I have just been to see a maker of small drives for model vehicles. They want a waterproof micro gear-shift servo for model crawlers: it moves the two-speed gearbox or a differential lock. They will build it on their own lines, 30,000 a year. Their finest gear hob is module 0.3.

**Fit.** The crawler's mount and linkage are fixed.
- The body passes through a window of 23.7 x 13.0 mm and hangs by two ears.
- The ears need open screw holes, 3.9 mm across with 3.2 mm mouths, 27.0 mm apart.
- The output axis lies on the centreline, 8.1 mm from the nearer screw. Its tip stands 14.2 mm above the mounting face.
- Behind that face there are 21 mm before the lead has to turn.
- The users' horns have a 25-tooth, 5.9 mm spline and an M3 screw.
- The lead is 300 mm long, with a three-way servo plug at 2.54 mm pitch.

**Work.**
- The supply is 6.0 to 8.4 V from the receiver.
- On 8.4 V they want 0.41 N m for up to 2 s at a time, and 60 degrees in 0.10 s with the horn unloaded.
- Pulses of 500 to 2500 µs command 180 degrees.
- Between shifts it has to hold 0.1 N m for as long as the driver likes, in air of 25 °C.
- The link can pull across the output with 44 N.

**Abuse.** The gearbox often refuses to engage until the wheels turn, so the servo will stall against it many times a day. It must not burn out. Crawlers drive through puddles and wet grass, so they ask for IPX4.

**Mass.** No more than 19 g with the lead, since it sits high on the axle.

**Design reasoning**

**What a stubborn gearbox asks of the drive**

I see three load cases: a short shift at full torque, a stall when the gears refuse, and a long hold at 0.1 N m. On a 10 mm horn 0.41 N m is 41 N in the link, so the 44 N across the output comes together with the torque.

The window leaves me a room about 10.5 mm wide. I stand a brushed iron-core motor upright at the far end from the output. Its can is 10 mm across, with flats 8 mm apart, and 12 mm long. A fully round 10 mm can would reach 11.1 mm from the body's centre, and the end wall's inside is at 10.65.

On 8.4 V the motor runs free at 34,000 rpm and stalls at 1.4 A and 3.0 mN m. I limit it to 1.2 A, which leaves 2.6 mN m. I assume 65% efficiency in the gears. The torque then needs a ratio of at least 0.41 / (0.0026 x 0.65) = 243. The speed, 100 rpm at the horn, allows at most 34,000 / 100 = 340. I choose 286.5, which gives 0.48 N m at the current limit and 34,000 / 286.5 = 119 rpm, or 0.084 s for 60 degrees.

**Four meshes on two axes**

The gears alternate between the output axis and a fixed pin 6.0 mm from it; the motor stands 5.5 mm beyond the pin. The meshes are 9:46, 10:50, 11:37 and 9:30, in modules 0.2, 0.2, 0.25 and 0.3. Three meshes would save a gear. With the last kept at 9:30, though, the other two must give at least 8.5 each, say 9:77, and at 6.0 mm distance that is module 0.14, where four meshes allow 0.25 for the same torque. I keep four.

The last mesh decides the material. At the current limit its teeth carry 0.48 N m / 4.5 mm = 107 N on a 3.4 mm face, and I estimate 390 MPa at the roots. Plastic and brass are out. I take stainless steel 420, hardened. The shop cannot hob modules 0.2 and 0.25, so the compound gears are metal injection moulded, each wheel in one piece with the next pinion, then reamed and hardened. The output gear is moulded too, with spline, stop lug and spindle, and its journal and spindle are ground. The motor pinion is cut from drawn brass pinion wire, which brings its teeth with it.

For the output's upper bearing I would like a 6 x 10 x 2.5 mm ball bearing. From the roof's underside to the top of the ring round the output I have 3.0 mm, and the shaft seal's gland needs 1.0 of that. A bronze bush 1.1 mm long fits. The lower end runs on a 1.6 mm spindle in a second bronze bush in the deck, 9.3 mm away centre to centre. A pull of 44 N on the spline puts 44 x 4.95 / 9.3 = 23 N on that lower bush. Over the 4.2 mm to the fillet at the spindle's root this bends it with about 240 MPa. The 107 N on the teeth add 107 x 3.15 / 9.3 x 4.2 / 0.40 = 380 MPa, so some 620 in all. The fillet's notch raises that about 1.5 times, to 930, which hardened 420 carries once, as it yields near 1,200.

**A case in three storeys**

The motor and electronics must go in from below and the gears from above, so a deck divides the case. It could be a loose plate in a two-part case, with one joint fewer to seal. The plate would need a ledge and fixings on side walls only 1 mm thick. I make the deck part of a middle case, between two covers, and have the seats of motor, pin and deck bush reamed in one jig after moulding. That holds the two centre distances.

The three case parts are injection moulded in PA6-GF30, with 0.5 degrees of draft. They hold about 2.4 cm³. Aluminium would add about 3.2 g and bring the servo to 19.8 g, over the limit.

Four bought 1.2 x 20 mm screws run up from the bottom cover and reach 4.7 mm into the top cover. A lug on the output gear meets two ribs in the top cover 97 degrees either side of neutral, 7 degrees beyond the commanded range.

**Keeping the puddle out**

A 6 x 0.8 mm O-ring seals the output. Its gland leaves (7.25 - 5.98) / 2 = 0.635 mm, a squeeze of 21%. The journal is thicker than the spline, so the ring slides over the teeth to reach its place. Each case joint has a moulded silicone gasket, pressed from 0.7 to 0.5 mm. It passes inside the screws, so they need no seals. The lead leaves through a nitrile grommet, with its cores potted in polyurethane. The potting seals between the cores and passes a pull to the grommet's flange behind the floor.

**Knowing the angle, surviving the stall**

A bought potentiometer with 220 degrees of track sits under the deck. Its hollow shaft is pressed on two flats of the spindle, so it follows the horn and not the gears. A magnet and Hall sensor would not wear, but would sit 7.5 mm from the motor's can and need guarding from its field. I accept the wiper's wear.

The board, 12.45 x 10.2 mm, lies under the potentiometer beside the motor. Three stiff legs join it to the potentiometer and two short wires to the motor. Its thermistor is bedded on the can in heat-conducting silicone. After 2 s at stall the controller drops to 0.4 A, and with the can at 70 °C it lowers the current further. I expect the can to rise 46 K per watt, so in air of 25 °C it may take 45 / 46 = 0.98 W for ever. I estimate that this leaves 0.11 N m at the horn.

**Putting it together, and taking it apart**

Deck bush and pin are pressed into the middle case. The motor, with its pinion on, goes in from below and is glued. The three compound gears and the upper gasket are stacked from above. The output gear, with bush and O-ring, is pressed into the top cover, and the two go on together at neutral. On the bench the lead passes through the grommet in the bottom cover and is soldered to the board, then the potentiometer, which covers the lead's pads. The lower gasket is laid, and the board goes in with the potentiometer's shaft on the spindle's flats. Its two wires are soldered to the motor's tabs and the thermistor is bedded on the can. The bottom cover slides down the lead, the screws go in, the lead is potted and the labels go on.

For service, the four screws free the top cover and the gears. The output must go back at neutral, since its flats also fit half a turn out. The motor and board are glued and are not meant to be replaced.

**Against the hand-over note**

- Window: met. The body is 23.2 mm long and 12.7 wide over its labels, in 23.7 x 13.0.
- Ear holes, axis and tip: met at 27.0, 8.1 and 14.2 mm, with holes of 3.9 and mouths of 3.2. The end walls stand only 2.0 mm from the hole centres, so a centred round head can be 4.0 mm at most and hardly covers the 3.9 mm hole. The mount's screws need washers with one flat side, which the maker must still accept.
- Room behind: met, 15.3 mm of body and 3.5 of grommet make 18.8 of the 21.
- Horn, lead and plug: met, with 25 teeth on 5.9 mm, an M3 thread, 2.54 mm pitch and about 300 mm of core from board to contacts, some 7 of it inside the case.
- Supply: motor and board are chosen for 6.0 to 8.4 V; to be tested.
- Torque on 8.4 V: 0.48 N m by calculation, and enough down to 55% gear efficiency; to be tested. On 6.0 V the motor's figures give at most 3.0 x 6.0 / 8.4 x 286.5 x 0.65 = 400 mN m, and I expect about 0.36 N m.
- Speed on 8.4 V: 0.084 s at the motor's free speed, which leaves 0.016 s for friction and starting; to be tested. On 6.0 V it is 0.12 s.
- Travel: 180 degrees fit inside stops and track. The pulse range is set in firmware, which is still to be written and tested.
- Holding 0.1 N m: 0.11 estimated, a thin margin; to be tested.
- 44 N across the output: the spindle carries it once by calculation, at 930 MPa against some 1,200. Shifts both ways reverse the stress, and hardened 420 endures only about 690 for ever, so its life is finite. Before the life test the spindle or its fillet must grow, or that life be worked out as enough.
- Stall: to be tested. The motor depends on the controller's firmware, which is still to be written. The last mesh's flanks see about 1,680 MPa at the current limit, so their life in stall is finite. The case has no room for larger gears. This stays open: the stalls they last must be worked out, the maker asked how many he needs, and the current limit lowered if they fall short.
- IPX4: to be tested.
- Mass: met, 16.6 g of the 19 with the lead.
- 30,000 a year: moulds suit it; line capacity is not checked.

Two more weak spots remain. I expect about 1.4 degrees of backlash at the horn. And if the output is driven into its stops at full torque, the nylon ribs take an estimated 107 MPa, about all that moist PA6-GF30 bears, so the controller must keep it off them. As firmware can fail, the ribs also need a larger contact face before release.

design.py (build123d, millimetres) builds the pieces and their assembly, and ends with product, the parts list, where each made piece names the folder of its shop programs. Its other words: bodies: what moves as one, the first standing still; joins: how the copies of a body hold; joints: a tree, each at 0 in the pose drawn; couples: gears, screws, belts and cables; cables: drawn only; order: each copy with the way it comes from, and how far; show: about six seconds of the product at work; stands: false if it is held, hung or bolted down; mounted: what a wall, door or bench holds; part_of: the larger machine; in_place: wound, tied or threaded where it sits; yearly: how many are made in a year; spec: the ratings, loads, sizes and flows of such a product; drives: what moves each axis; tools: tool points with their payload. Part 1 of 2:

FILE: design.py
"""Waterproof sub-micro gear-shift servo. Its pieces are drawn upright, with heights (Z_) from the bottom face; it stands on its spline."""
from collections import namedtuple
from functools import cache
from math import acos, cos, pi, radians, sin, tan

from build123d import *


# Case
LENGTH, WIDTH, HEIGHT = 23.2, 12.5, 25.6
Z_LOWER_SEAM, Z_UPPER_SEAM, Z_TOP = 5.3, 15.3, 23.5
DRAFT = 0.5
LEAN = tan(radians(DRAFT))
SEAM_INSET = (Z_UPPER_SEAM - Z_LOWER_SEAM) * LEAN
CORNER_R, EDGE_R, SEAM_BREAK = 0.4, 0.2, 0.06
FLOOR, ROOF, RIB = 0.8, 0.9, 0.8
Z_DECK, DECK = 14.4, 0.8
Z_UNDER_DECK, Z_CEILING = Z_DECK - DECK, Z_TOP - ROOF
LEAD_IN, INSIDE_R, MOULDED_PLAY = 0.1, 0.2, 0.15

# Axes
X_OUTPUT, PIN_DISTANCE = -5.4, 6.0
MOTOR_DISTANCE = 5.5
X_PIN = X_OUTPUT + PIN_DISTANCE
X_MOTOR = X_PIN + MOTOR_DISTANCE
TRAVEL, HORN_ARM = 90, 10

EAR_SPAN, EAR_THICK, EAR_PITCH, EAR_HOLE, EAR_MOUTH = 29.7, 1.6, 27.0, 3.9, 3.2
Z_EAR_TOP = Z_UPPER_SEAM + EAR_THICK
GUSSET_THICK, Z_GUSSET, GUSSET_R = 1.0, 18.0, 2.4
EJECTOR_X, EJECTOR_Y, EJECTOR_D, EJECTOR_DEEP = 13.0, 4.3, 1.5, 0.05

# Outside of the top cover
BOSS_D, Z_BOSS, BOSS_DRAFT, BOSS_R = 11.3, 25.1, 6, 0.3
RING_D, RING_HOLE = 7.4, 6.15
SPOKES, SPOKE_REACH, SPOKE_WIDE, SPOKE_HIGH = 12, 4.85, 0.7, 0.25
DROP_R, Z_DROP = 2.7, 24.5
NUB_R, NUB_ROOT_R, NUB_BLEND = 1.1, 2.7, 0.6
RECESS_X, RECESS_LONG, RECESS_WIDE, RECESS_DEEP, RECESS_R = 8.6, 3.9, 9.0, 0.2, 0.3

# Case screws
SCREW_X, SCREW_Y = 10.4, 5.05
SCREW_PLACES = [(sx * SCREW_X, sy * SCREW_Y) for sx in (-1, 1) for sy in (-1, 1)]
HEAD_D, HEAD_HIGH, HEAD_R = 2.1, 0.8, 0.5
CROSS_SPAN, CROSS_WIDE, CROSS_DEEP, CROSS_SLOPE = 1.6, 0.4, 0.65, 55
SCREW_D, SCREW_LONG, SCREW_PITCH, SCREW_THREAD = 1.2, 20.0, 0.4, 6.0
SCREW_HOLE, PILOT_D, PILOT_DEEP = 1.3, 1.0, 5.4

# Both case joints: a flat gasket lies in a rebate of the middle case, under the cover's spigot. It passes inside the screws and is free to bulge inward.
ROOM_X, ROOM_Y, COLUMN_R = 10.65, 5.25, 1.4  # the inside of all three parts at their open ends
SPIGOT_HIGH, SPIGOT_PLAY, SPIGOT_BYPASS, SPIGOT_BEND = 0.25, 0.02, 0.75, 0.4
GASKET_WIDE, GASKET_THICK, GASKET_SQUEEZED = 0.55, 0.7, 0.5
REBATE_X, REBATE_Y, REBATE_DEEP = SCREW_X + SCREW_HOLE / 2, SCREW_Y + SCREW_HOLE / 2, SPIGOT_HIGH + GASKET_SQUEEZED

# Gear train, 287:1, greased. The last mesh is shifted outward, which thickens the roots of its teeth and lets them run at 23.6 degrees.
Stage = namedtuple("Stage", "module pinion wheel face pinion_shift wheel_shift topping")
MOTOR_MESH = Stage(0.2, 9, 46, 0.7, 0.5, -0.5, 0.15)
BOTTOM_MESH = Stage(0.2, 10, 50, 0.9, 0.5, -0.5, 0.15)
CENTRE_MESH = Stage(0.25, 11, 37, 1.5, 0.5, -0.5, 0.1)
OUTPUT_MESH = Stage(0.3, 9, 30, 3.4, 0.55, 0, 0.2)
PRESSURE_ANGLE, ROOT_ROUND, BACKLASH = 20, 0.2, 0.015
GEAR_GAP, END_PLAY, RUNNING_PLAY = 0.2, 0.1, 0.02
Z_BOTTOM_GEAR = Z_DECK + GEAR_GAP
Z_CENTRE_GEAR = Z_BOTTOM_GEAR + MOTOR_MESH.face + GEAR_GAP
Z_TOP_GEAR = Z_CENTRE_GEAR + BOTTOM_MESH.face + GEAR_GAP
Z_OUTPUT_GEAR = Z_TOP_GEAR + CENTRE_MESH.face + GEAR_GAP
Z_PIN_BOSS = Z_OUTPUT_GEAR + OUTPUT_MESH.face + GEAR_GAP
BOTTOM_GEAR_LONG = Z_TOP_GEAR - Z_BOTTOM_GEAR - END_PLAY
CENTRE_GEAR_LONG = Z_OUTPUT_GEAR - Z_CENTRE_GEAR - END_PLAY
TOP_GEAR_LONG = Z_PIN_BOSS - Z_TOP_GEAR - END_PLAY
MOTOR_PINION_LONG, MOTOR_PINION_BORE = 1.6, 0.98  # the drawn brass gives up to 2% on the shaft and bears 20
PIN_D, PIN_LONG, Z_PIN = 1.0, 12.0, 11.7
PIN_BORE = PIN_D + RUNNING_PLAY
PIN_PRESSED, PIN_SLIPPED, PIN_DRILL, UNREAMED = 0.99, 1.01, 0.9, 0.5  # the pin's sockets in deck and cover
PIN_BOSS_D, PIN_BOSS_DEEP, THRUST_D = 2.6, 3.5, 2.0
Z_PIN_SOCKET = Z_PIN + PIN_LONG + END_PLAY
Z_PIN_THRUST = Z_BOTTOM_GEAR - END_PLAY / 2

# Output gear, with the 25T servo spline and an M3 horn screw
Z_END = 29.5
SPLINE_D, SPLINE_TEETH, SPLINE_LONG, SPLINE_BREAK = 5.9, 25, 2.8, 0.25
SPLINE_ROOT, SPLINE_LAND = 5.3, 0.12
HORN_THREAD, HORN_PITCH, HORN_SINK = 3.0, 0.5, 3.4
HORN_DEEP, HORN_DRILLED, DRILL_POINT = 4.5, 6.0, 118
SHOULDER_D, SHOULDER_HIGH = 6.8, 0.8
LUG_R, LUG_WIDE, LUG_HIGH = 5.05, 2.5, 0.7
STOP_ANGLE, STOP_THICK, STOP_REACH, STOP_PLAY = TRAVEL + 7, 1.4, 5.85, 0.1  # inside the potentiometer's 110 degrees each way

# The output runs in two bronze bushes, 9 apart: its journal in the top cover, and its spindle in the deck
BUSH_BORE, BUSH_D, BUSH_LONG, BUSH_SEAT = 6.0, 8.0, 1.1, 7.92
JOURNAL_D = BUSH_BORE - RUNNING_PLAY
Z_BUSH = Z_OUTPUT_GEAR + OUTPUT_MESH.face + SHOULDER_HIGH + END_PLAY
SPINDLE_D, SPINDLE_LONG, SPINDLE_FILLET, KEY_FLATS, KEY_LONG = 1.6, 8.2, 0.25, 1.1, 2.2
SPINDLE_BORE = SPINDLE_D + RUNNING_PLAY
DECK_BUSH_D, DECK_BUSH_LONG, DECK_BUSH_SEAT, DECK_BUSH_NOSE_D = 3.2, 1.7, 3.17, 2.4
DECK_FLANGE_D, DECK_FLANGE_THICK, DECK_BOSS_D, Z_DECK_BOSS = 4.0, 0.4, 5.2, 11.7
Z_DECK_FLANGE, Z_DECK_BUSH_NOSE = Z_DECK - DECK_FLANGE_THICK, Z_CENTRE_GEAR - END_PLAY / 2

# The output's greased O-ring clears the spline on its way to the journal; the gland then squeezes it 21%, within ISO 3601-2 for moving seals
SHAFT_RING_BORE, SHAFT_RING_CORD, GLAND_D, GLAND_LONG, GLAND_LEAD_IN = 6.0, 0.8, 7.25, 1.0, 0.2
Z_GLAND = Z_BUSH + BUSH_LONG

# Motor, a flat can of size 1012
MOTOR_D, MOTOR_FLATS, MOTOR_LONG, MOTOR_SHAFT, MOTOR_SHAFT_OUT = 10.0, 8.0, 12.0, 1.0, 2.5
MOTOR_NOSE_D, MOTOR_TAIL_D, MOTOR_NOSE = 4.0, 3.0, 0.6
ARMATURE_D, ARMATURE_LONG = 6.0, 8.0
TAB_X, TAB_Y, TAB_WIDE, TAB_THICK = -2.6, 3.0, 1.0, 0.2
POCKET_DEEP, SEAT_PLAY = 3.0, 0.03

# Potentiometer: its hollow plastic shaft is pressed on the spindle's flats and carries no load; its nose shares the seat of the deck's bush
POT_D, POT_HIGH, POT_NOSE_HIGH, POT_TAIL_LONG, POT_TAIL_WIDE = 9.0, 3.0, 0.5, 4.85, 6.8
POT_SHAFT, POT_SHAFT_PLAY, KEY_GRIP = 2.4, 0.06, 0.05
WIPER_D, WIPER_THICK = 7.0, 1.0
X_LEGS, LEG_PITCH, LEG_D, LEG_HOLE, LEG_PROUD = -9.6, 1.5, 0.4, 0.6, 0.5
# Each seat in the deck: place, diameter, and the height of its lower mouth
DECK_SEATS = ((X_MOTOR, MOTOR_NOSE_D + SEAT_PLAY, Z_UNDER_DECK), (X_OUTPUT, DECK_BUSH_SEAT, Z_DECK_BOSS))

# Board; the thermistor sits at its edge, bedded on the motor's can
BOARD_X0, BOARD_WIDE, BOARD_THICK, BOARD_NOTCH, Z_BOARD, BOARD_PLAY = -10.45, 10.2, 0.8, 1.6, 6.5, 0.1
X_CAN = X_MOTOR - MOTOR_FLATS / 2
BOARD_X1 = X_CAN - BOARD_PLAY
X_THERMISTOR, Y_THERMISTOR, THERMISTOR_ROOM, BEAD_R, BEAD_LONG = 1.35, 1.35, (0.6, 1.6, 0.5), 1.4, 5.0
X_BOARD_RIBS, POST_Y = (X_OUTPUT, 0.4), 4.6
X_LEAD_PADS, X_MOTOR_PADS, LEAD_HOLE, MOTOR_WIRE_D = -8.1, 0.8, 0.7, 0.6

# Grommet and lead. The cores are potted in the boot's well, which seals between them and hands a pull to the flange behind the floor.
X_LEAD, CORE_D = -7.8, 1.4
BOOT_LONG, BOOT_WIDE, BOOT_HIGH, BOOT_TAPER, BOOT_R, BOOT_BOW = 4.1, 7.0, 3.5, 9, 0.9, 0.3
MOUTH_LONG, MOUTH_WIDE, MOUTH_R, MOUTH_DEEP = 1.9, 4.5, 0.7, 0.5
WELL_DEEP, CORE_WEB, LEAD_BOW = 3.2, 0.5, 18
WAIST_LONG, WAIST_WIDE, WAIST_R, WAIST_GRIP = 3.4, 6.0, 1.0, 0.15
FLANGE_STEP, FLANGE_THICK = 0.8, 1.4

# Label
LABEL_LONG, LABEL_HIGH, LABEL_THICK, LABEL_R = 22.3, 9.7, 0.1, 0.2

# Three-way servo plug (JR type, 2.54 pitch, for 0.64 square pins)
PLUG_LONG, PLUG_WIDE, PLUG_THICK, PLUG_PITCH, PLUG_KEY = 14.0, 7.9, 2.7, 2.54, 0.5
PLUG_CELL, PLUG_FRONT, PLUG_PIN, CONTACT_LONG, CRIMP_LONG, WINDOW_LONG = 1.8, 0.8, 0.64, 10.0, 3.0, 3.5

ARCH = [(-12.6, 36.8, 0, 25), (-17.8, 32.6, -60, 35), (-23.1, 20.0, -70, 45), (-26.4, 11.0, -66, 55), (-35.0, 5.0, -15, 80)]
HANK_CENTRE, HANK_PITCH, HANK_EIGHTHS, HANK_EXIT_R = (-48.0, 14.1), 1.6, 20, 8.0
PLUG_PLACE = (-30.0, PLUG_LONG / 2)

UP, DOWN = [0, 0, -1], [0, 0, 1]  # toward the spline, and toward the lead
ON_BASE = (Align.CENTER, Align.CENTER, Align.MIN)
HANGING = (Align.CENTER, Align.CENTER, Align.MAX)


def level(z):
    return Plane.XY.offset(z)


def downward(z):
    return Plane((0, 0, z), x_dir=(1, 0, 0), z_dir=(0, 0, -1))


def polar(r, angle):
    return r * cos(angle), r * sin(angle)


def drill_point(diameter):
    return diameter / 2 / tan(radians(DRILL_POINT / 2))


def past_screws(half_long, half_wide, bypass, bend=0.0):
    """A rectangle that passes inside the four screws, at the distance bypass from their axes."""
    with BuildSketch() as outline:
        Rectangle(2 * half_long, 2 * half_wide)
        with Locations(*[(x + bypass * x / SCREW_X, y + bypass * y / SCREW_Y) for x, y in SCREW_PLACES]):
            RectangleRounded(4 * bypass, 4 * bypass, bypass, mode=Mode.SUBTRACT)
        if bend:
            fillet([v for v in outline.vertices() if abs(v.X) > half_long - 1e-3 or abs(v.Y) > half_wide - 1e-3], bend)
    return outline.sketch


def spigot_outline():
    return past_screws(REBATE_X - SPIGOT_PLAY, REBATE_Y - SPIGOT_PLAY, SPIGOT_BYPASS, SPIGOT_BEND)


def room_outline():
    return past_screws(ROOM_X, ROOM_Y, COLUMN_R)


def gasket_opening():
    inset = SPIGOT_PLAY + GASKET_WIDE
    return past_screws(REBATE_X - inset, REBATE_Y - inset, SPIGOT_BYPASS + GASKET_WIDE)


def spigot():
    with BuildSketch() as band:
        add(spigot_outline())
        add(room_outline(), mode=Mode.SUBTRACT)
    return band.sketch


def room(mouth, end):
    """The inside of a case part from its open end, with draft."""
    with BuildPart() as inside:
        with BuildSketch(level(mouth)):
            add(room_outline())
        extrude(amount=end - mouth)
        draft([f for f in inside.faces() if abs(f.normal_at().Z) < 0.5], level(mouth), DRAFT if end > mouth else -DRAFT)
        fillet([e for e in inside.edges().group_by(Axis.Z)[-1 if end > mouth else 0] if e.length > ROOM_Y], INSIDE_R)
    return inside.part


def teardrop(big, small):
    """A circle on the output axis and one on the gear pin, joined by their tangents."""
    turn = acos((big - small) / PIN_DISTANCE)
    (ax, ay), (bx, by) = polar(big, turn), polar(small, turn)
    with BuildSketch() as drop:
        with BuildLine():
            ThreePointArc((X_OUTPUT + ax, ay), (X_OUTPUT - big, 0), (X_OUTPUT + ax, -ay))
            Line((X_OUTPUT + ax, -ay), (X_PIN + bx, -by))
            ThreePointArc((X_PIN + bx, -by), (X_PIN + small, 0), (X_PIN + bx, by))
            Line((X_PIN + bx, by), (X_OUTPUT + ax, ay))
        make_face()
    return drop.sketch


def pin_socket(diameter, mouth, floor):
    """A socket for the gear pin, drilled and reamed after moulding."""
    way = 1 if floor > mouth else -1
    drilled = floor + way * UNREAMED
    with BuildPart() as socket:
        with BuildSketch(Plane.XZ.shift_origin((X_PIN, 0, 0))):
            Polygon((0, mouth), (diameter / 2 + LEAD_IN, mouth), (diameter / 2, mouth + way * LEAD_IN), (diameter / 2, floor), (PIN_DRILL / 2, floor),
                    (PIN_DRILL / 2, drilled), (0, drilled + way * drill_point(PIN_DRILL)), align=None)
        revolve(axis=Axis((X_PIN, 0, 0), (0, 0, 1)))
    return socket.part


def board_ribs(inner):
    """Four ribs on the side walls, from so far off the middle: the board's edges lie between those of case and cover."""
    with BuildSketch() as ribs:
        with Locations(*[(x, side * (inner + ROOM_Y + LEAD_IN) / 2) for x in X_BOARD_RIBS for side in (-1, 1)]):
            Rectangle(RIB + LEAD_IN, ROOM_Y + LEAD_IN - inner)
    return ribs.sketch


@cache
def make_top_cover():
    half_long, half_wide = LENGTH / 2 - SEAM_INSET, WIDTH / 2 - SEAM_INSET
    wall_x = lambda z: half_long - (z - Z_UPPER_SEAM) * LEAN
    with BuildPart() as cover:
        # Hood with the gussets' profile
        with BuildSketch(Plane.XZ) as side:
            right = [(EAR_SPAN / 2, Z_EAR_TOP), (EAR_SPAN / 2, Z_GUSSET), (wall_x(Z_GUSSET), Z_GUSSET), (wall_x(Z_TOP), Z_TOP)]
            Polygon(*right, *[(-x, z) for x, z in reversed(right)], align=None)
            fillet([v for v in side.vertices() if abs(v.Y - Z_GUSSET) < 1e-3 and abs(v.X) < half_long], GUSSET_R)
            fillet(side.vertices().group_by(Axis.Y)[-1], EDGE_R * 1.5)
        extrude(amount=half_wide, both=True)
        draft(cover.faces().filter_by(Axis.Y), level(Z_EAR_TOP), DRAFT)
        flanks = cover.faces().sort_by(Axis.Y)
        fillet([e for f in (flanks[0], flanks[-1]) for e in f.edges() if e.center().Z > Z_GUSSET - 0.01], EDGE_R)
        with BuildSketch(Plane.XZ):
            Polygon((wall_x(Z_EAR_TOP), Z_EAR_TOP), (EAR_SPAN, Z_EAR_TOP), (EAR_SPAN, Z_CEILING), (wall_x(Z_CEILING), Z_CEILING), align=None)
            mirror(about=Plane.YZ)
        extrude(amount=half_wide - GUSSET_THICK, both=True, mode=Mode.SUBTRACT)
        # Ear plate
        with BuildSketch(level(Z_UPPER_SEAM)):
            Rectangle(EAR_SPAN, WIDTH)
            with GridLocations(EAR_PITCH, 0, 2, 1):
                Circle(EAR_HOLE / 2, mode=Mode.SUBTRACT)
            with GridLocations(EAR_SPAN, 0, 2, 1):
                Rectangle(EAR_SPAN - EAR_PITCH, EAR_MOUTH, mode=Mode.SUBTRACT)
        extrude(amount=EAR_THICK)
        with Locations(level(Z_UPPER_SEAM)), GridLocations(2 * EJECTOR_X, 2 * EJECTOR_Y, 2, 2):
            Cylinder(EJECTOR_D / 2, EJECTOR_DEEP, align=ON_BASE, mode=Mode.SUBTRACT)
        # Teardrop, boss with its nub, ring and its ribs
        with BuildPart(mode=Mode.PRIVATE) as drop:
            with BuildSketch(level(Z_TOP)):
                add(teardrop(BOSS_D / 2 - LEAD_IN, DROP_R))
            extrude(amount=Z_DROP - Z_TOP, taper=BOSS_DRAFT)
            fillet(drop.edges().group_by(Axis.Z)[-1], EDGE_R)
        with BuildPart(mode=Mode.PRIVATE) as boss:
            with BuildSketch(level(Z_TOP)) as plan:
                with Locations((X_OUTPUT, 0)):
                    Circle(BOSS_D / 2)
                add(teardrop(NUB_ROOT_R, NUB_R))
                fillet([v for v in plan.vertices() if X_OUTPUT < v.X < X_OUTPUT + BOSS_D / 2], NUB_BLEND)
            extrude(amount=Z_BOSS - Z_TOP, taper=BOSS_DRAFT)
            fillet(boss.edges().group_by(Axis.Z)[-1], BOSS_R)
        with BuildPart(mode=Mode.PRIVATE) as ring:
            with Locations((X_OUTPUT, 0, Z_BOSS)):
                Cylinder(RING_D / 2, HEIGHT - Z_BOSS, align=ON_BASE)
            fillet(ring.edges().group_by(Axis.Z)[-1], EDGE_R)
        with BuildPart(mode=Mode.PRIVATE) as spoke:
            with BuildSketch(), Locations(((SPOKE_REACH + RING_HOLE / 2) / 2, 0)):
                SlotOverall(SPOKE_REACH - RING_HOLE / 2, SPOKE_WIDE)
            extrude(amount=SPOKE_HIGH)
            fillet(spoke.edges().group_by(Axis.Z)[-1], EDGE_R)
        add([drop.part, boss.part, ring.part])
        with Locations((X_OUTPUT, 0, Z_BOSS)), PolarLocations(0, SPOKES):
            add(spoke.part)
        with BuildSketch(level(Z_TOP)), Locations((RECESS_X, 0)):
            RectangleRounded(RECESS_LONG, RECESS_WIDE, RECESS_R)
        extrude(amount=-RECESS_DEEP, mode=Mode.SUBTRACT)
        # Gear room, spigot and screw pilots
        add(room(Z_UPPER_SEAM, Z_CEILING), mode=Mode.SUBTRACT)
        with BuildSketch(level(Z_UPPER_SEAM)):
            add(spigot())
        extrude(amount=-SPIGOT_HIGH)
        with Locations(*[(x, y, Z_UPPER_SEAM) for x, y in SCREW_PLACES]):
            Cylinder(PILOT_D / 2, PILOT_DEEP, align=ON_BASE, mode=Mode.SUBTRACT)
            Cone(SCREW_HOLE / 2, PILOT_D / 2, SCREW_PITCH / 2, align=ON_BASE, mode=Mode.SUBTRACT)
        # End stops, stepped round the output's teeth and the way of its bush
        for z, clear in ((Z_OUTPUT_GEAR, wheel_d(OUTPUT_MESH) / 2), (Z_PIN_BOSS, BUSH_D / 2)):
            with BuildSketch(downward(Z_CEILING)):
                with Locations(Location((X_OUTPUT, 0), 180 - STOP_ANGLE)), Locations((0, -LUG_WIDE / 2)):
                    Rectangle(STOP_REACH, STOP_THICK, align=(Align.MIN, Align.MAX))
                with Locations((X_OUTPUT, 0)):
                    Circle(clear + STOP_PLAY, mode=Mode.SUBTRACT)
                mirror(about=Plane.XZ)
            extrude(amount=Z_CEILING - z, taper=DRAFT if z == Z_OUTPUT_GEAR else 0)
        # Bush seat, O-ring gland and pin boss
        with BuildSketch(Plane.XZ.shift_origin((X_OUTPUT, 0, 0))):
            seat, gland, top = BUSH_SEAT / 2, GLAND_D / 2, Z_GLAND + GLAND_LONG
            Polygon((0, Z_BUSH), (seat + LEAD_IN, Z_BUSH), (seat, Z_BUSH + 2 * LEAD_IN), (seat, Z_GLAND), (gland + GLAND_LEAD_IN, Z_GLAND), (gland, Z_GLAND + GLAND_LEAD_IN),
                    (gland, top - LEAD_IN), (gland - LEAD_IN, top), (RING_HOLE / 2, top), (RING_HOLE / 2, HEIGHT), (0, HEIGHT), align=None)
        revolve(axis=Axis((X_OUTPUT, 0, 0), (0, 0, 1)), mode=Mode.SUBTRACT)
        with Locations((X_PIN, 0, Z_PIN_BOSS)):
            Cylinder(PIN_BOSS_D / 2, Z_CEILING - Z_PIN_BOSS, align=ON_BASE)
        add(pin_socket(PIN_SLIPPED, Z_PIN_BOSS, Z_PIN_SOCKET), mode=Mode.SUBTRACT)
    return cover.part


@cache
def make_middle_case():
    with BuildPart() as case:
        with BuildSketch(level(Z_LOWER_SEAM)):
            RectangleRounded(LENGTH, WIDTH, CORNER_R)
        extrude(amount=Z_UPPER_SEAM - Z_LOWER_SEAM, taper=DRAFT)
        chamfer(case.edges().group_by(Axis.Z)[0], SEAM_BREAK)
        # Room under the deck, with the board's ribs, whose first pair guides the potentiometer
        add(room(Z_LOWER_SEAM, Z_UNDER_DECK), mode=Mode.SUBTRACT)
        with BuildSketch(downward(Z_UNDER_DECK)):
            add(board_ribs((POT_D + MOULDED_PLAY) / 2))
        extrude(amount=Z_UNDER_DECK - Z_BOARD - BOARD_THICK, taper=DRAFT)
        # Tray over the deck and the gaskets' rebates
        with BuildSketch(level(Z_DECK)):
            add(gasket_opening())
        extrude(amount=Z_UPPER_SEAM - Z_DECK, mode=Mode.SUBTRACT)
        with BuildSketch(level(Z_LOWER_SEAM), level(Z_UPPER_SEAM - REBATE_DEEP)):
            RectangleRounded(2 * REBATE_X, 2 * REBATE_Y, SCREW_HOLE / 2)
        extrude(amount=REBATE_DEEP, mode=Mode.SUBTRACT)
        # Motor pocket
        flat = (MOTOR_FLATS + MOULDED_PLAY) / 2
        with BuildSketch(level(Z_UNDER_DECK)):
            with Locations((X_MOTOR - flat - RIB / 2, 0)):
                Rectangle(RIB, 2 * ROOM_Y)
            with Locations((X_MOTOR + flat + RIB / 2, 0)):
                Rectangle(RIB, 2 * RIB)
        extrude(amount=-POCKET_DEEP)
        # Bosses of the gear pin and of the deck's bush, the pin's thrust face and the recess for the bush's flange
        for x, d, deep in ((X_PIN, PIN_BOSS_D, PIN_BOSS_DEEP), (X_OUTPUT, DECK_BOSS_D, Z_UNDER_DECK - Z_DECK_BOSS)):
            with BuildSketch(downward(Z_UNDER_DECK)), Locations((x, 0)):
                Circle(d / 2)
            extrude(amount=deep, taper=DRAFT)
        with Locations((X_PIN, 0, Z_DECK)):
            Cylinder(THRUST_D / 2, Z_PIN_THRUST - Z_DECK, align=ON_BASE)
        with Locations((X_OUTPUT, 0, Z_DECK_FLANGE)):
            Cylinder((DECK_FLANGE_D + MOULDED_PLAY) / 2, DECK_FLANGE_THICK, align=ON_BASE, mode=Mode.SUBTRACT)
        # The three axes' seats, reamed in one jig, and the screw holes
        add(pin_socket(PIN_PRESSED, Z_PIN_THRUST, Z_PIN), mode=Mode.SUBTRACT)
        for x, d, mouth in DECK_SEATS:
            with Locations((x, 0, mouth)):
                Cylinder(d / 2, Z_DECK - mouth, align=ON_BASE, mode=Mode.SUBTRACT)
                Cone(d / 2 + LEAD_IN, d / 2, 2 * LEAD_IN, align=ON_BASE, mode=Mode.SUBTRACT)
        with Locations(*SCREW_PLACES):
            Hole(SCREW_HOLE / 2)
    return case.part


@cache
def make_bottom_cover():
    with BuildPart() as cover:
        with BuildSketch(downward(Z_LOWER_SEAM)):
            RectangleRounded(LENGTH, WIDTH, CORNER_R)
        extrude(amount=Z_LOWER_SEAM, taper=DRAFT)
        fillet(cover.edges().group_by(Axis.Z)[0], EDGE_R / 2)
        chamfer(cover.edges().group_by(Axis.Z)[-1], SEAM_BREAK)
        # Room, spigot, and the ribs whose posts reach past the gasket to the board
        add(room(Z_LOWER_SEAM, FLOOR), mode=Mode.SUBTRACT)
        with BuildSketch(level(Z_LOWER_SEAM)):
            add(spigot())
        extrude(amount=SPIGOT_HIGH)
        with BuildSketch(level(FLOOR)):
            add(board_ribs(POST_Y - RIB / 2 - LEAD_IN))
        extrude(amount=Z_LOWER_SEAM - FLOOR, taper=DRAFT)
        with Locations(*[(x, side * POST_Y, Z_LOWER_SEAM) for x in X_BOARD_RIBS for side in (-1, 1)]):
            Cylinder(RIB / 2, Z_BOARD - BOARD_PLAY - Z_LOWER_SEAM, align=ON_BASE)
        # Grommet opening and screw holes
        with BuildSketch(), Locations((X_LEAD, 0)):
            RectangleRounded(WAIST_LONG, WAIST_WIDE, WAIST_R)
        extrude(amount=FLOOR, mode=Mode.SUBTRACT)
        with Locations(*SCREW_PLACES):
            Hole(SCREW_HOLE / 2)
    return cover.part


@cache
def make_gasket():  # drawn at its free thickness
    with BuildPart() as gasket:
        with BuildSketch():
            add(spigot_outline())
            add(gasket_opening(), mode=Mode.SUBTRACT)
        extrude(amount=GASKET_THICK)
    return gasket.part


def lead_section(web):
    """The flat lead's three cores, joined over that width."""
    with BuildSketch() as section:
        Rectangle(web, 2 * CORE_D)
        for k in (-1, 0, 1):
            with Locations((0, k * CORE_D)):
                Circle(CORE_D / 2)
    return section.sketch


@cache
def make_grommet():
    with BuildPart() as grommet:
        with BuildSketch(downward(0)) as foot:
            x, y = BOOT_LONG / 2, BOOT_WIDE / 2
            with BuildLine():
                ThreePointArc((x, -y), (x + BOOT_BOW, 0), (x, y))
                Line((x, y), (-x, y))
                ThreePointArc((-x, y), (-x - BOOT_BOW, 0), (-x, -y))
                Line((-x, -y), (x, -y))
            make_face()
            fillet(foot.vertices(), BOOT_R)
        extrude(amount=BOOT_HIGH, taper=BOOT_TAPER)
        fillet(grommet.edges().group_by(Axis.Z)[0], EDGE_R)
        with BuildSketch():  # waist
            RectangleRounded(WAIST_LONG + 2 * WAIST_GRIP, WAIST_WIDE + 2 * WAIST_GRIP, WAIST_R + WAIST_GRIP)
        extrude(amount=FLOOR)
        with BuildSketch(level(FLOOR)):  # flange
            RectangleRounded(WAIST_LONG + 2 * FLANGE_STEP, WAIST_WIDE + 2 * FLANGE_STEP, WAIST_R + FLANGE_STEP)
        extrude(amount=FLANGE_THICK)
        fillet(grommet.edges().group_by(Axis.Z)[-1], EDGE_R)
        with BuildSketch(level(-BOOT_HIGH)):
            add(lead_section(CORE_WEB))
        extrude(amount=BOOT_HIGH + FLOOR + FLANGE_THICK, mode=Mode.SUBTRACT)
        with BuildSketch(level(-BOOT_HIGH)):
            RectangleRounded(MOUTH_LONG, MOUTH_WIDE, MOUTH_R)
        extrude(amount=WELL_DEEP, mode=Mode.SUBTRACT)
    return grommet.part


@cache
def make_label():
    with BuildPart() as label:
        with BuildSketch():
            RectangleRounded(LABEL_LONG, LABEL_HIGH, LABEL_R)
        extrude(amount=LABEL_THICK)
    return label.part


def root_d(module, teeth, shift):
    return module * (teeth - 2.5 + 2 * shift)


def pinion_d(mesh):
    return mesh.module * (mesh.pinion + 2 + 2 * mesh.pinion_shift - 2 * mesh.topping)


def wheel_d(mesh):
    return mesh.module * (mesh.wheel + 2 + 2 * mesh.wheel_shift)


def half_tooth(r, module, teeth, shift):
    """Half the angle that an involute tooth spans at radius r."""
    pressure = radians(PRESSURE_ANGLE)
    base = module * teeth / 2 * cos(pressure)
    local = acos(min(base / r, 1))
    thick = module * (pi / 2 + 2 * shift * tan(pressure)) - BACKLASH
    return thick / (module * teeth) + (tan(pressure) - pressure) - (tan(local) - local)


def toothed(module, teeth, shift, outside):
    """Involute teeth with round-bottomed gaps, the first tooth on +X."""
    root, tip, pitch = root_d(module, teeth, shift) / 2, outside / 2, 2 * pi / teeth
    low = root + ROOT_ROUND * module
    start = max(low, module * teeth / 2 * cos(radians(PRESSURE_ANGLE)))
    radii = [start + (tip - start) * f for f in (0, 0.15, 0.4, 0.7, 1)]
    flank = [(r, half_tooth(r, module, teeth, shift)) for r in radii]
    foot, crest = flank[0][1], flank[-1][1]
    edges = []
    for at in (k * pitch for k in range(teeth)):
        for side in (-1, 1):
            edges.append(Edge.make_spline([Vector(polar(r, at + side * half)) for r, half in flank]))
            if start > low:
                edges.append(Edge.make_line(polar(low, at + side * foot), polar(start, at + side * foot)))
        edges.append(Edge.make_three_point_arc(polar(tip, at - crest), polar(tip, at), polar(tip, at + crest)))
        edges.append(Edge.make_three_point_arc(polar(low, at + foot), polar(root, at + pitch / 2), polar(low, at + pitch - foot)))
    face = Face(Wire(edges))
    return face if face.normal_at().Z > 0 else -face


def wheel_teeth(mesh):
    return toothed(mesh.module, mesh.wheel, mesh.wheel_shift, wheel_d(mesh))


def pinion_teeth(mesh):
    """With a gap on -X."""
    return toothed(mesh.module, mesh.pinion, mesh.pinion_shift, pinion_d(mesh)).rotate(Axis.Z, 180 / mesh.pinion - 180)


def compound_gear(mesh, next_mesh, long, bore, entry, lead_in):
    """The wheel of one mesh in one piece with the pinion of the next. Its pin or spindle comes in by the plane entry."""
    with BuildPart() as gear:
        with BuildSketch():
            add(wheel_teeth(mesh))
        extrude(amount=mesh.face)
        with BuildSketch(level(mesh.face)):
            add(pinion_teeth(next_mesh))
        extrude(amount=long - mesh.face)
        with Locations(entry):
            CounterSinkHole(bore / 2, bore / 2 + lead_in, counter_sink_angle=90)
    return gear.part


@cache
def make_motor_pinion():
    with BuildPart() as gear:
        with BuildSketch():
            add(pinion_teeth(MOTOR_MESH))
        extrude(amount=MOTOR_PINION_LONG)
        with Locations(downward(0)):
            CounterSinkHole(MOTOR_PINION_BORE / 2, MOTOR_PINION_BORE / 2 + LEAD_IN, counter_sink_angle=90)
    return gear.part


@cache
def make_bottom_gear():
    return compound_gear(MOTOR_MESH, BOTTOM_MESH, BOTTOM_GEAR_LONG, PIN_BORE, downward(0), LEAD_IN)


@cache
def make_centre_gear():  # its lead-in also clears the spindle's fillet
    return compound_gear(BOTTOM_MESH, CENTRE_MESH, CENTRE_GEAR_LONG, SPINDLE_BORE, level(CENTRE_GEAR_LONG), 2 * LEAD_IN)


@cache
def make_top_gear():
    return compound_gear(CENTRE_MESH, OUTPUT_MESH, TOP_GEAR_LONG, PIN_BORE, downward(0), LEAD_IN)


def spline_corners():
    """Straight-sided serrations with a land at each crest and root."""
    pitch, tip, root = 2 * pi / SPLINE_TEETH, SPLINE_D / 2, SPLINE_ROOT / 2
    crest, foot = SPLINE_LAND / 2 / tip, pitch / 2 - SPLINE_LAND / 2 / root
    return [polar(r, k * pitch + half) for k in range(SPLINE_TEETH) for r, half in ((root, -foot), (tip, -crest), (tip, crest), (root, foot))]


def spindle(diameter):
    """The output's spindle under its wheel, with a fillet at its root and two flats for the potentiometer."""
    with BuildPart() as shaft:
        with BuildSketch(Plane.XZ):
            r, root = diameter / 2, SPINDLE_FILLET
            Polygon((0, 0), (0, -SPINDLE_LONG), (r, -SPINDLE_LONG), (r, -root), (r + root, -root), (r + root, 0), align=None)
            with Locations((r + root, -root)):
                Circle(root, mode=Mode.SUBTRACT)
        revolve(axis=Axis.Z)
        with BuildSketch(Plane.YZ), Locations((0, -SPINDLE_LONG)):
            flat, lead = KEY_FLATS / 2, 2 * LEAD_IN
            Polygon((flat - lead, 0), (diameter, 0), (diameter, KEY_LONG), (flat, KEY_LONG), (flat, 2 * lead), align=None)
            mirror(about=Plane.YZ)
        extrude(amount=diameter, both=True, mode=Mode.SUBTRACT)
    return shaft.part


def output_wheel():
    """The output's wheel with its stop lug on -X."""
    with BuildPart() as wheel:
        with BuildSketch():
            add(wheel_teeth(OUTPUT_MESH))
        extrude(amount=OUTPUT_MESH.face)
        with BuildSketch():
            Circle(LUG_R)
            Rectangle(2 * LUG_R, LUG_WIDE, align=(Align.MAX, Align.CENTER), mode=Mode.INTERSECT)
        extrude(amount=OUTPUT_MESH.face + LUG_HIGH)
    return wheel.part


@cache
def make_output_gear():
    face, end = OUTPUT_MESH.face, Z_END - Z_OUTPUT_GEAR
    with BuildPart() as gear:
        add([output_wheel(), spindle(SPINDLE_D)])
        # Shoulder, journal and spline
        with Locations((0, 0, face)):
            Cylinder(SHOULDER_D / 2, SHOULDER_HIGH, align=ON_BASE)
            Cylinder(JOURNAL_D / 2, end - face - SPLINE_LONG, align=ON_BASE)
        chamfer(gear.edges().group_by(Axis.Z)[-1], EDGE_R)
        with BuildSketch(level(end - SPLINE_LONG - EDGE_R)):
            Polygon(*spline_corners(), align=None)
        extrude(amount=SPLINE_LONG + EDGE_R)
        # Broken end, and the tapped hole for the horn screw
        with BuildSketch(Plane.XZ):
            tip, thread, core = SPLINE_D / 2, HORN_THREAD / 2, (HORN_THREAD - HORN_PITCH) / 2
            Polygon((tip - SPLINE_BREAK, end), (tip + SPLINE_BREAK, end - 2 * SPLINE_BREAK), (tip + SPLINE_BREAK, end), align=None)
            Polygon((0, end), (0, end - HORN_DRILLED - drill_point(2 * core)), (core, end - HORN_DRILLED), (core, end - HORN_DEEP),
                    (thread, end - HORN_DEEP), (thread, end - HORN_SINK / 2 + thread), (HORN_SINK / 2, end), align=None)
        revolve(axis=Axis.Z, mode=Mode.SUBTRACT)
    return gear.part


@cache
def make_bush():
    """Its outside is knurled, and bites into the cover's seat."""
    with BuildPart() as bush:
        Cylinder(BUSH_D / 2, BUSH_LONG, align=ON_BASE)
        chamfer(bush.edges().filter_by(GeomType.CIRCLE), LEAD_IN)
        Hole(BUSH_BORE / 2)
        Cone(BUSH_BORE / 2 + LEAD_IN, BUSH_BORE / 2, LEAD_IN, align=ON_BASE, mode=Mode.SUBTRACT)
    return bush.part


@cache
def make_deck_bush():
    """Pressed down to its flange; its nose is the centre gear's thrust face and takes a push on the spline."""
    with BuildPart() as bush:
        Cylinder(DECK_BUSH_D / 2, DECK_BUSH_LONG, align=HANGING)
        chamfer(bush.edges().group_by(Axis.Z)[0], 2 * LEAD_IN)
        Cylinder(DECK_FLANGE_D / 2, DECK_FLANGE_THICK, align=ON_BASE)
        Cylinder(DECK_BUSH_NOSE_D / 2, Z_DECK_BUSH_NOSE - Z_DECK_FLANGE, align=ON_BASE)
        with Locations(level(Z_DECK_BUSH_NOSE - Z_DECK_FLANGE)):
            CounterSinkHole(SPINDLE_BORE / 2, SPINDLE_BORE / 2 + LEAD_IN, counter_sink_angle=90)
    return bush.part


def board_holes():
    """Places of the lead's cores, the potentiometer's legs and the motor's wires."""
    return ([(X_LEAD_PADS, k * CORE_D) for k in (-1, 0, 1)], [(X_LEGS, k * LEG_PITCH) for k in (-1, 0, 1)], [(X_MOTOR_PADS, k * TAB_Y) for k in (-1, 1)])


def board_outline():
    with BuildSketch() as outline:
        with Locations((BOARD_X0, 0)):
            Rectangle(BOARD_X1 - BOARD_X0, BOARD_WIDE, align=(Align.MIN, Align.CENTER))
        with Locations(*SCREW_PLACES):
            Circle(BOARD_NOTCH, mode=Mode.SUBTRACT)
    return outline.sketch


@cache
def make_board():
    lead, legs, motor = board_holes()
    with BuildPart() as board:
        with BuildSketch():
            add(board_outline())
            with Locations(*lead):
                Circle(LEAD_HOLE / 2, mode=Mode.SUBTRACT)
            with Locations(*legs, *motor):
                Circle(LEG_HOLE / 2, mode=Mode.SUBTRACT)
        extrude(amount=BOARD_THICK)
    return board.part


# Bought parts

@cache
def make_motor():
    """Its tail is open, so that an anvil backs the shaft while the pinion is pressed on."""
    with BuildPart() as motor:
        with BuildSketch():
            Circle(MOTOR_D / 2)
            Rectangle(MOTOR_FLATS, 2 * MOTOR_D, mode=Mode.INTERSECT)
        extrude(amount=-MOTOR_LONG)
        fillet(motor.edges().group_by(Axis.Z)[-1], 2 * EDGE_R)
        Cylinder(MOTOR_NOSE_D / 2, MOTOR_NOSE, align=ON_BASE)
        with Locations((0, 0, -MOTOR_LONG)):
            Cylinder(MOTOR_TAIL_D / 2, MOTOR_NOSE, align=HANGING)
            with Locations((TAB_X, -TAB_Y), (TAB_X, TAB_Y)):
                Box(TAB_WIDE, TAB_THICK, MOTOR_NOSE, align=HANGING)
        Hole((MOTOR_SHAFT + SEAT_PLAY) / 2)
        with Locations((0, 0, -MOTOR_LONG / 2)):
            Cylinder(ARMATURE_D / 2 + GEAR_GAP, ARMATURE_LONG + 2 * END_PLAY, mode=Mode.SUBTRACT)
    return motor.part


@cache
def make_motor_rotor():
    with BuildPart() as rotor:
        with Locations((0, 0, MOTOR_SHAFT_OUT)):
            Cylinder(MOTOR_SHAFT / 2, MOTOR_SHAFT_OUT + MOTOR_LONG + MOTOR_NOSE - END_PLAY, align=HANGING)
        chamfer(rotor.edges().group_by(Axis.Z)[-1], LEAD_IN)
        with Locations((0, 0, -MOTOR_LONG / 2)):
            Cylinder(ARMATURE_D / 2, ARMATURE_LONG)
    return rotor.part


@cache
def make_potentiometer():
    with BuildPart() as pot:
        with BuildSketch():
            Circle(POT_D / 2)
            Rectangle(POT_TAIL_LONG, POT_TAIL_WIDE, align=(Align.MAX, Align.CENTER))
        extrude(amount=-POT_HIGH)
        chamfer(pot.edges().group_by(Axis.Z)[-1], EDGE_R)
        Cylinder((DECK_BUSH_SEAT - SEAT_PLAY) / 2, POT_NOSE_HIGH, align=ON_BASE)
        with Locations(*[(x - X_OUTPUT, y, -POT_HIGH) for x, y in board_holes()[1]]):
            Cylinder(LEG_D / 2, Z_DECK_BOSS - POT_HIGH - Z_BOARD + LEG_PROUD, align=HANGING)
        Hole((POT_SHAFT + POT_SHAFT_PLAY) / 2)
        with Locations((0, 0, -POT_HIGH / 2)):
            Cylinder(WIPER_D / 2 + GEAR_GAP, WIPER_THICK + END_PLAY, mode=Mode.SUBTRACT)
    return pot.part


@cache
def make_potentiometer_shaft():
    with BuildPart() as shaft:
        with Locations((0, 0, -POT_HIGH)):
            Cylinder(POT_SHAFT / 2, POT_HIGH + POT_NOSE_HIGH - GEAR_GAP, align=ON_BASE)
        with Locations((0, 0, -POT_HIGH / 2)):
            Cylinder(WIPER_D / 2, WIPER_THICK)
        with BuildSketch():
            Circle(SPINDLE_D / 2)
            Rectangle(2 * SPINDLE_D, KEY_FLATS - KEY_GRIP, mode=Mode.INTERSECT)
        extrude(amount=POT_HIGH, both=True, mode=Mode.SUBTRACT)
        with Locations((0, 0, POT_NOSE_HIGH - GEAR_GAP)):
            Cone(SPINDLE_D / 2 - 2 * LEAD_IN, SPINDLE_D / 2 + LEAD_IN, 3 * LEAD_IN, align=HANGING, mode=Mode.SUBTRACT)
    return shaft.part


@cache
def make_gear_pin():
    with BuildPart() as pin:
        Cylinder(PIN_D / 2, PIN_LONG, align=ON_BASE)
        chamfer(pin.edges().filter_by(GeomType.CIRCLE), LEAD_IN)
    return pin.part


@cache
def make_case_screw():
    with BuildPart() as screw:
        Cylinder(HEAD_D / 2, HEAD_HIGH, align=ON_BASE)
        fillet(screw.edges().group_by(Axis.Z)[-1], HEAD_R)
        Cylinder(SCREW_D / 2, SCREW_LONG, align=HANGING)
        chamfer(screw.edges().group_by(Axis.Z)[0], EDGE_R)
        for plane in (Plane.XZ, Plane.YZ):
            with BuildSketch(plane), Locations((0, HEAD_HIGH - CROSS_DEEP / 2)):
                Trapezoid(CROSS_SPAN, CROSS_DEEP, CROSS_SLOPE, rotation=180)
            extrude(amount=CROSS_WIDE / 2, both=True, mode=Mode.SUBTRACT)
    return screw.part


@cache
def make_shaft_ring():
    with BuildPart() as ring:
        Torus((SHAFT_RING_BORE + SHAFT_RING_CORD) / 2, SHAFT_RING_CORD / 2)
    return ring.part


@cache
def make_potting():  # as it sets in the boot's well, down into the grooves between the cores
    with BuildPart() as potting:
        with BuildSketch(level(MOUTH_DEEP - BOOT_HIGH)):
            RectangleRounded(MOUTH_LONG, MOUTH_WIDE, MOUTH_R)
            add(lead_section(LEAD_IN), mode=Mode.SUBTRACT)
        extrude(amount=WELL_DEEP - MOUTH_DEEP)
    return potting.part


@cache
def make_thermal_bead():  # in the corner between the board's underside and the motor's can, over the thermistor
    with BuildPart() as bead:
        with BuildSketch(Plane.XZ):
            Circle(BEAD_R)
            Rectangle(BEAD_R, BEAD_R, align=Align.MAX, mode=Mode.INTERSECT)
        extrude(amount=BEAD_LONG / 2, both=True)
        with Locations((X_THERMISTOR - X_CAN, Y_THERMISTOR)):
            Box(*THERMISTOR_ROOM, align=HANGING, mode=Mode.SUBTRACT)
    return bead.part


@cache
def make_plug():
    with BuildPart() as plug:
        Box(PLUG_LONG, PLUG_WIDE, PLUG_THICK, align=(Align.MIN, Align.CENTER, Align.MIN))
        chamfer(plug.edges().filter_by(Axis.X).group_by(Axis.Z)[0], PLUG_KEY)
        with Locations(*[(0, k * PLUG_PITCH, PLUG_THICK / 2) for k in (-1, 0, 1)]):
            Box(PLUG_LONG - PLUG_FRONT, PLUG_CELL, PLUG_CELL, align=(Align.MIN, Align.CENTER, Align.CENTER), mode=Mode.SUBTRACT)
            Box(PLUG_LONG, 1.5 * PLUG_PIN, 1.5 * PLUG_PIN, align=(Align.MIN, Align.CENTER, Align.CENTER), mode=Mode.SUBTRACT)
            with Locations((PLUG_LONG - PLUG_FRONT - WINDOW_LONG, 0)):
                Box(WINDOW_LONG, CORE_D, PLUG_THICK, align=ON_BASE, mode=Mode.SUBTRACT)
    return plug.part


@cache
def make_contact():
    with BuildPart() as contact:
        Box(CONTACT_LONG, PLUG_CELL, PLUG_CELL, align=(Align.MAX, Align.CENTER, Align.CENTER))
        Box(CONTACT_LONG - CRIMP_LONG - PLUG_FRONT, PLUG_PIN, PLUG_PIN, align=(Align.MAX, Align.CENTER, Align.CENTER), mode=Mode.SUBTRACT)
        with Locations(Location((-CONTACT_LONG, 0, 0), (0, 90, 0))):
            Cylinder(CORE_D / 2, CRIMP_LONG, align=ON_BASE, mode=Mode.SUBTRACT)
    return contact.part


def put(x=0.0, y=0.0, z=0.0, turn=(0, 0, 0)):
    """A place in the upright servo, as it lies when the servo stands on its spline."""
    return Location((0, 0, Z_END), (180, 0, 0)) * Location((x, y, z), turn)


def point(x, y, z):
    return [x, -y, Z_END - z]


def lead_way():
    """The lead's middle line from the board to the plug: place, heading, the ribbon's twist and the cores' pitch."""
    (cx, cy), (px, py) = HANK_CENTRE, PLUG_PLACE
    on_edge = 1.5 * CORE_D
    way = [((X_LEAD_PADS, 0, Z_END - Z_BOARD), (-sin(radians(LEAD_BOW)), 0, cos(radians(LEAD_BOW))), 0, CORE_D)]  # a slack bow between pads and grommet
    way += [((X_LEAD, 0, Z_END - z), (0, 0, 1), 0, CORE_D) for z in (FLOOR, 2 * MOUTH_DEEP - BOOT_HIGH)]
    way += [((x, 0, z), (-cos(radians(slope)), 0, sin(radians(slope))), twist, CORE_D) for x, z, slope, twist in ARCH]
    for k in range(HANK_EIGHTHS + 1):
        r, at = cy - HANK_PITCH * k / 8, radians(-90 - 45 * k)
        lift = max(0, k + 4 - HANK_EIGHTHS) / 4 * 3 * CORE_D
        way.append(((cx + r * cos(at), cy + r * sin(at), on_edge + lift), (sin(at), -cos(at), 0.2 * (0 < lift < 3 * CORE_D)), 90, CORE_D))
    y_exit, z_plug = cy + r, PLUG_THICK / 2
    way += [((px - HANK_EXIT_R, y_exit, on_edge + lift), (1, 0, 0), 90, CORE_D), ((px, y_exit - HANK_EXIT_R, on_edge + CORE_D), (0, -1, -0.4), 40, CORE_D),
            ((px, py, z_plug), (0, -1, 0), 0, PLUG_PITCH), ((px, py - PLUG_LONG + PLUG_FRONT + CONTACT_LONG - CRIMP_LONG, z_plug), (0, -1, 0), 0, PLUG_PITCH)]
    return way


def lead_core(k):
    """One core of the lead: -1 signal, 0 plus, 1 minus."""
    through = []
    for at, heading, twist, pitch in lead_way():
        ahead = Vector(heading).normalized()
        flat = Vector(0, 1, 0) if abs(ahead.Z) == 1 else ahead.cross(Vector(0, 0, 1)).normalized()
        across = flat * cos(radians(twist)) + ahead.cross(flat) * sin(radians(twist))
        through.append(["case", list(Vector(at) + across * k * pitch), list(ahead)])
    return through


def motor_wire(side):
    """From a tab on the motor's end cap, along the floor and up to its pad."""
    z = Z_UNDER_DECK - MOTOR_LONG - MOTOR_NOSE / 2
    bend = 3.2 * MOTOR_WIRE_D
    return [["case", point(x, side * TAB_Y, height), along] for x, height, along in (
        (X_MOTOR + TAB_X - TAB_WIDE / 2, z, [-1, 0, 0]), (X_MOTOR_PADS + bend, z, [-1, 0, 0]), (X_MOTOR_PADS, z + bend, UP), (X_MOTOR_PADS, Z_BOARD, UP))]

if __name__ == "__main__":
    z_label = (Z_LOWER_SEAM + Z_UPPER_SEAM) / 2
    plug = Location((*PLUG_PLACE, 0), (0, 0, -90))
    assembly = Compound(children=[
        put() * make_middle_case(),  # Middle case-1
        put() * make_top_cover(),  # Top cover-1
        put() * make_bottom_cover(),  # Bottom cover-1
        put(X_LEAD) * make_grommet(),  # Grommet-1
        put(X_LEAD) * make_potting(),  # Lead potting-1
        *[put(0, side * (WIDTH - SEAM_INSET) / 2, z_label, (-side * (90 - DRAFT), 0, 0)) * make_label() for side in (-1, 1)],  # Label
        *[put(x, y, 0, (180, 0, 45)) * make_case_screw() for x, y in SCREW_PLACES],  # Case screw
        put(z=Z_UPPER_SEAM - REBATE_DEEP) * make_gasket(),  # Gasket-1
        put(z=Z_LOWER_SEAM + REBATE_DEEP - GASKET_THICK) * make_gasket(),  # Gasket-2
        put(X_MOTOR, 0, Z_UNDER_DECK) * make_motor(),  # Motor-1
        put(X_MOTOR, 0, Z_UNDER_DECK) * make_motor_rotor(),  # Motor rotor-1
        put(X_MOTOR, 0, Z_UNDER_DECK + MOTOR_SHAFT_OUT - MOTOR_PINION_LONG) * make_motor_pinion(),  # Motor pinion-1
        put(X_OUTPUT, 0, Z_DECK_BOSS) * make_potentiometer(),  # Potentiometer-1
        put(X_OUTPUT, 0, Z_DECK_BOSS) * make_potentiometer_shaft(),  # Potentiometer shaft-1
        put(X_PIN, 0, Z_PIN) * make_gear_pin(),  # Gear pin-1
        put(X_PIN, 0, Z_BOTTOM_GEAR) * make_bottom_gear(),  # Bottom gear-1
        put(X_OUTPUT, 0, Z_CENTRE_GEAR) * make_centre_gear(),  # Centre gear-1
        put(X_PIN, 0, Z_TOP_GEAR) * make_top_gear(),  # Top gear-1
        put(X_OUTPUT, 0, Z_OUTPUT_GEAR) * make_output_gear(),  # Output gear-1
        put(X_OUTPUT, 0, Z_BUSH) * make_bush(),  # Output bush-1
        put(X_OUTPUT, 0, Z_DECK_FLANGE) * make_deck_bush(),  # Deck bush-1
        put(X_OUTPUT, 0, Z_GLAND + GLAND_LONG / 2) * make_shaft_ring(),  # Output O-ring-1
        put(z=Z_BOARD) * make_board(),  # Control board-1
        put(X_CAN, 0, Z_BOARD) * make_thermal_bead(),  # Thermal bead-1
        plug * make_plug(),  # Plug housing-1
        *[plug * Location((PLUG_LONG - PLUG_FRONT, k * PLUG_PITCH, PLUG_THICK / 2)) * make_contact() for k in (-1, 0, 1)],  # Plug contact
    ])

BLUE, RED = "#2f7be0 plastic", "#d8203c plastic"
MOTOR = "brushed iron-core DC motor 1012, 8.4 V, 6 ohm, 34000 rpm, 1.4 A and 3.0 mNm at stall"
POT = "servo potentiometer 5k, 9 mm, 220 degrees, hollow plastic shaft for a 1.6 mm spindle with two flats"
PLUG = "servo plug JR 3-way 2.54, 3 A, crimp contacts"
copies = lambda name, count: [f"{name}-{k + 1}" for k in range(count)]
hinge = lambda name, x: {"name": name, "type": "hinge", "on": "case", "moves": name, "at": point(x, 0, Z_UPPER_SEAM), "axis": UP}
geared = lambda fast, slow, mesh, between: {"follows": fast, "drive": slow, "ratio": -mesh.wheel / mesh.pinion, "between": between}

product = {
    "name": "Waterproof sub-micro gear-shift servo",
    "yearly": 30000,
    "pieces": {
        "Top cover": {"folder": "top_cover", "material": "PA6-GF30", "finish": BLUE},
        "Middle case": {"folder": "middle_case", "material": "PA6-GF30", "finish": BLUE},
        "Bottom cover": {"folder": "bottom_cover", "material": "PA6-GF30", "finish": BLUE},
        "Grommet": {"folder": "grommet", "material": "rubber NBR", "finish": "black rubber"},
        "Gasket": {"folder": "gasket", "material": "silicone", "finish": "black rubber"},
        "Label": {"folder": "label", "material": "PET", "finish": "#231a19 plastic"},
        "Output gear": {"folder": "output_gear", "material": "stainless steel 420", "finish": "polished stainless steel"},
        "Top gear": {"folder": "top_gear", "material": "stainless steel 420", "finish": "stainless steel"},
        "Centre gear": {"folder": "centre_gear", "material": "stainless steel 420", "finish": "stainless steel"},
        "Bottom gear": {"folder": "bottom_gear", "material": "stainless steel 420", "finish": "stainless steel"},
        "Motor pinion": {"folder": "motor_pinion", "material": "brass C360", "finish": "brass"},
        "Output bush": {"folder": "output_bush", "material": "phosphor bronze", "finish": "bronze"},
        "Deck bush": {"folder": "deck_bush", "material": "phosphor bronze", "finish": "bronze"},
        "Control board": {"folder": "control_board", "material": "FR4", "finish": "green"},
        "Motor": {"bought": MOTOR, "material": "steel", "finish": "zinc steel", "grams": 2.7},
        "Motor rotor": {"bought": MOTOR, "material": "steel", "finish": "steel", "grams": 1.1},
        "Potentiometer": {"bought": POT, "material": "PBT-GF30", "finish": "black plastic", "grams": 0.45},
        "Potentiometer shaft": {"bought": POT, "material": "acetal (POM)", "finish": "white plastic", "grams": 0.1},
        "Gear pin": {"bought": "dowel pin 1 m6 x 12, hardened and ground", "material": "bearing steel 100Cr6", "finish": "steel", "grams": 0.07},
        "Case screw": {"bought": "pan head cross-recess thread-forming screw 1.2x20, nickel plated", "material": "steel", "finish": "nickel", "grams": 0.18,
                       "threads": [{"male": True, "d": SCREW_D, "pitch": -SCREW_PITCH, "from": [0, 0, SCREW_THREAD - SCREW_LONG], "to": [0, 0, -SCREW_LONG]}]},
        "Plug housing": {"bought": PLUG, "material": "PA6", "finish": "black plastic", "grams": 0.2},
        "Plug contact": {"bought": PLUG, "material": "brass C260", "finish": "gold", "grams": 0.06},
        "Output O-ring": {"bought": "ORING 6x0.8", "material": "rubber NBR", "finish": "black rubber"},
        "Thermal bead": {"bought": "heat-conducting silicone adhesive", "material": "silicone", "finish": "white rubber", "grams": 0.01},
        "Lead potting": {"bought": "black two-part polyurethane potting compound, non-sag", "material": "TPU", "finish": "black rubber", "grams": 0.01},
    },
    "bodies": {
        "case": ["Middle case-1"],
        "output": ["Output gear-1", "Potentiometer shaft-1"],
        "top gear": ["Top gear-1"],
        "centre gear": ["Centre gear-1"],
        "bottom gear": ["Bottom gear-1"],
        "rotor": ["Motor rotor-1", "Motor pinion-1"],
    },
    "joins": [
        ["Motor pinion-1", "Motor rotor-1", "press"], ["Gear pin-1", "Middle case-1", "press"], ["Output bush-1", "Top cover-1", "press"],
        ["Deck bush-1", "Middle case-1", "press"], ["Potentiometer shaft-1", "Output gear-1", "press"],
        ["Motor-1", "Middle case-1", "glue"], ["Potentiometer-1", "Middle case-1", "glue"], ["Control board-1", "Potentiometer-1", "solder"],
        ["Control board-1", "Middle case-1", "glue"], ["Thermal bead-1", "Motor-1", "glue"], ["Lead potting-1", "Grommet-1", "glue"],
        *[[label, "Middle case-1", "glue"] for label in copies("Label", 2)],
    ],
    # The output's range is the controller's; its lug meets the cover's stops 7 degrees further on.
    # The centre gear runs loose on the output's spindle; its hinge is listed on the case
    "joints": [{**hinge("output", X_OUTPUT), "range": [-TRAVEL, TRAVEL]}, hinge("top gear", X_PIN), hinge("centre gear", X_OUTPUT), hinge("bottom gear", X_PIN), hinge("rotor", X_MOTOR)],
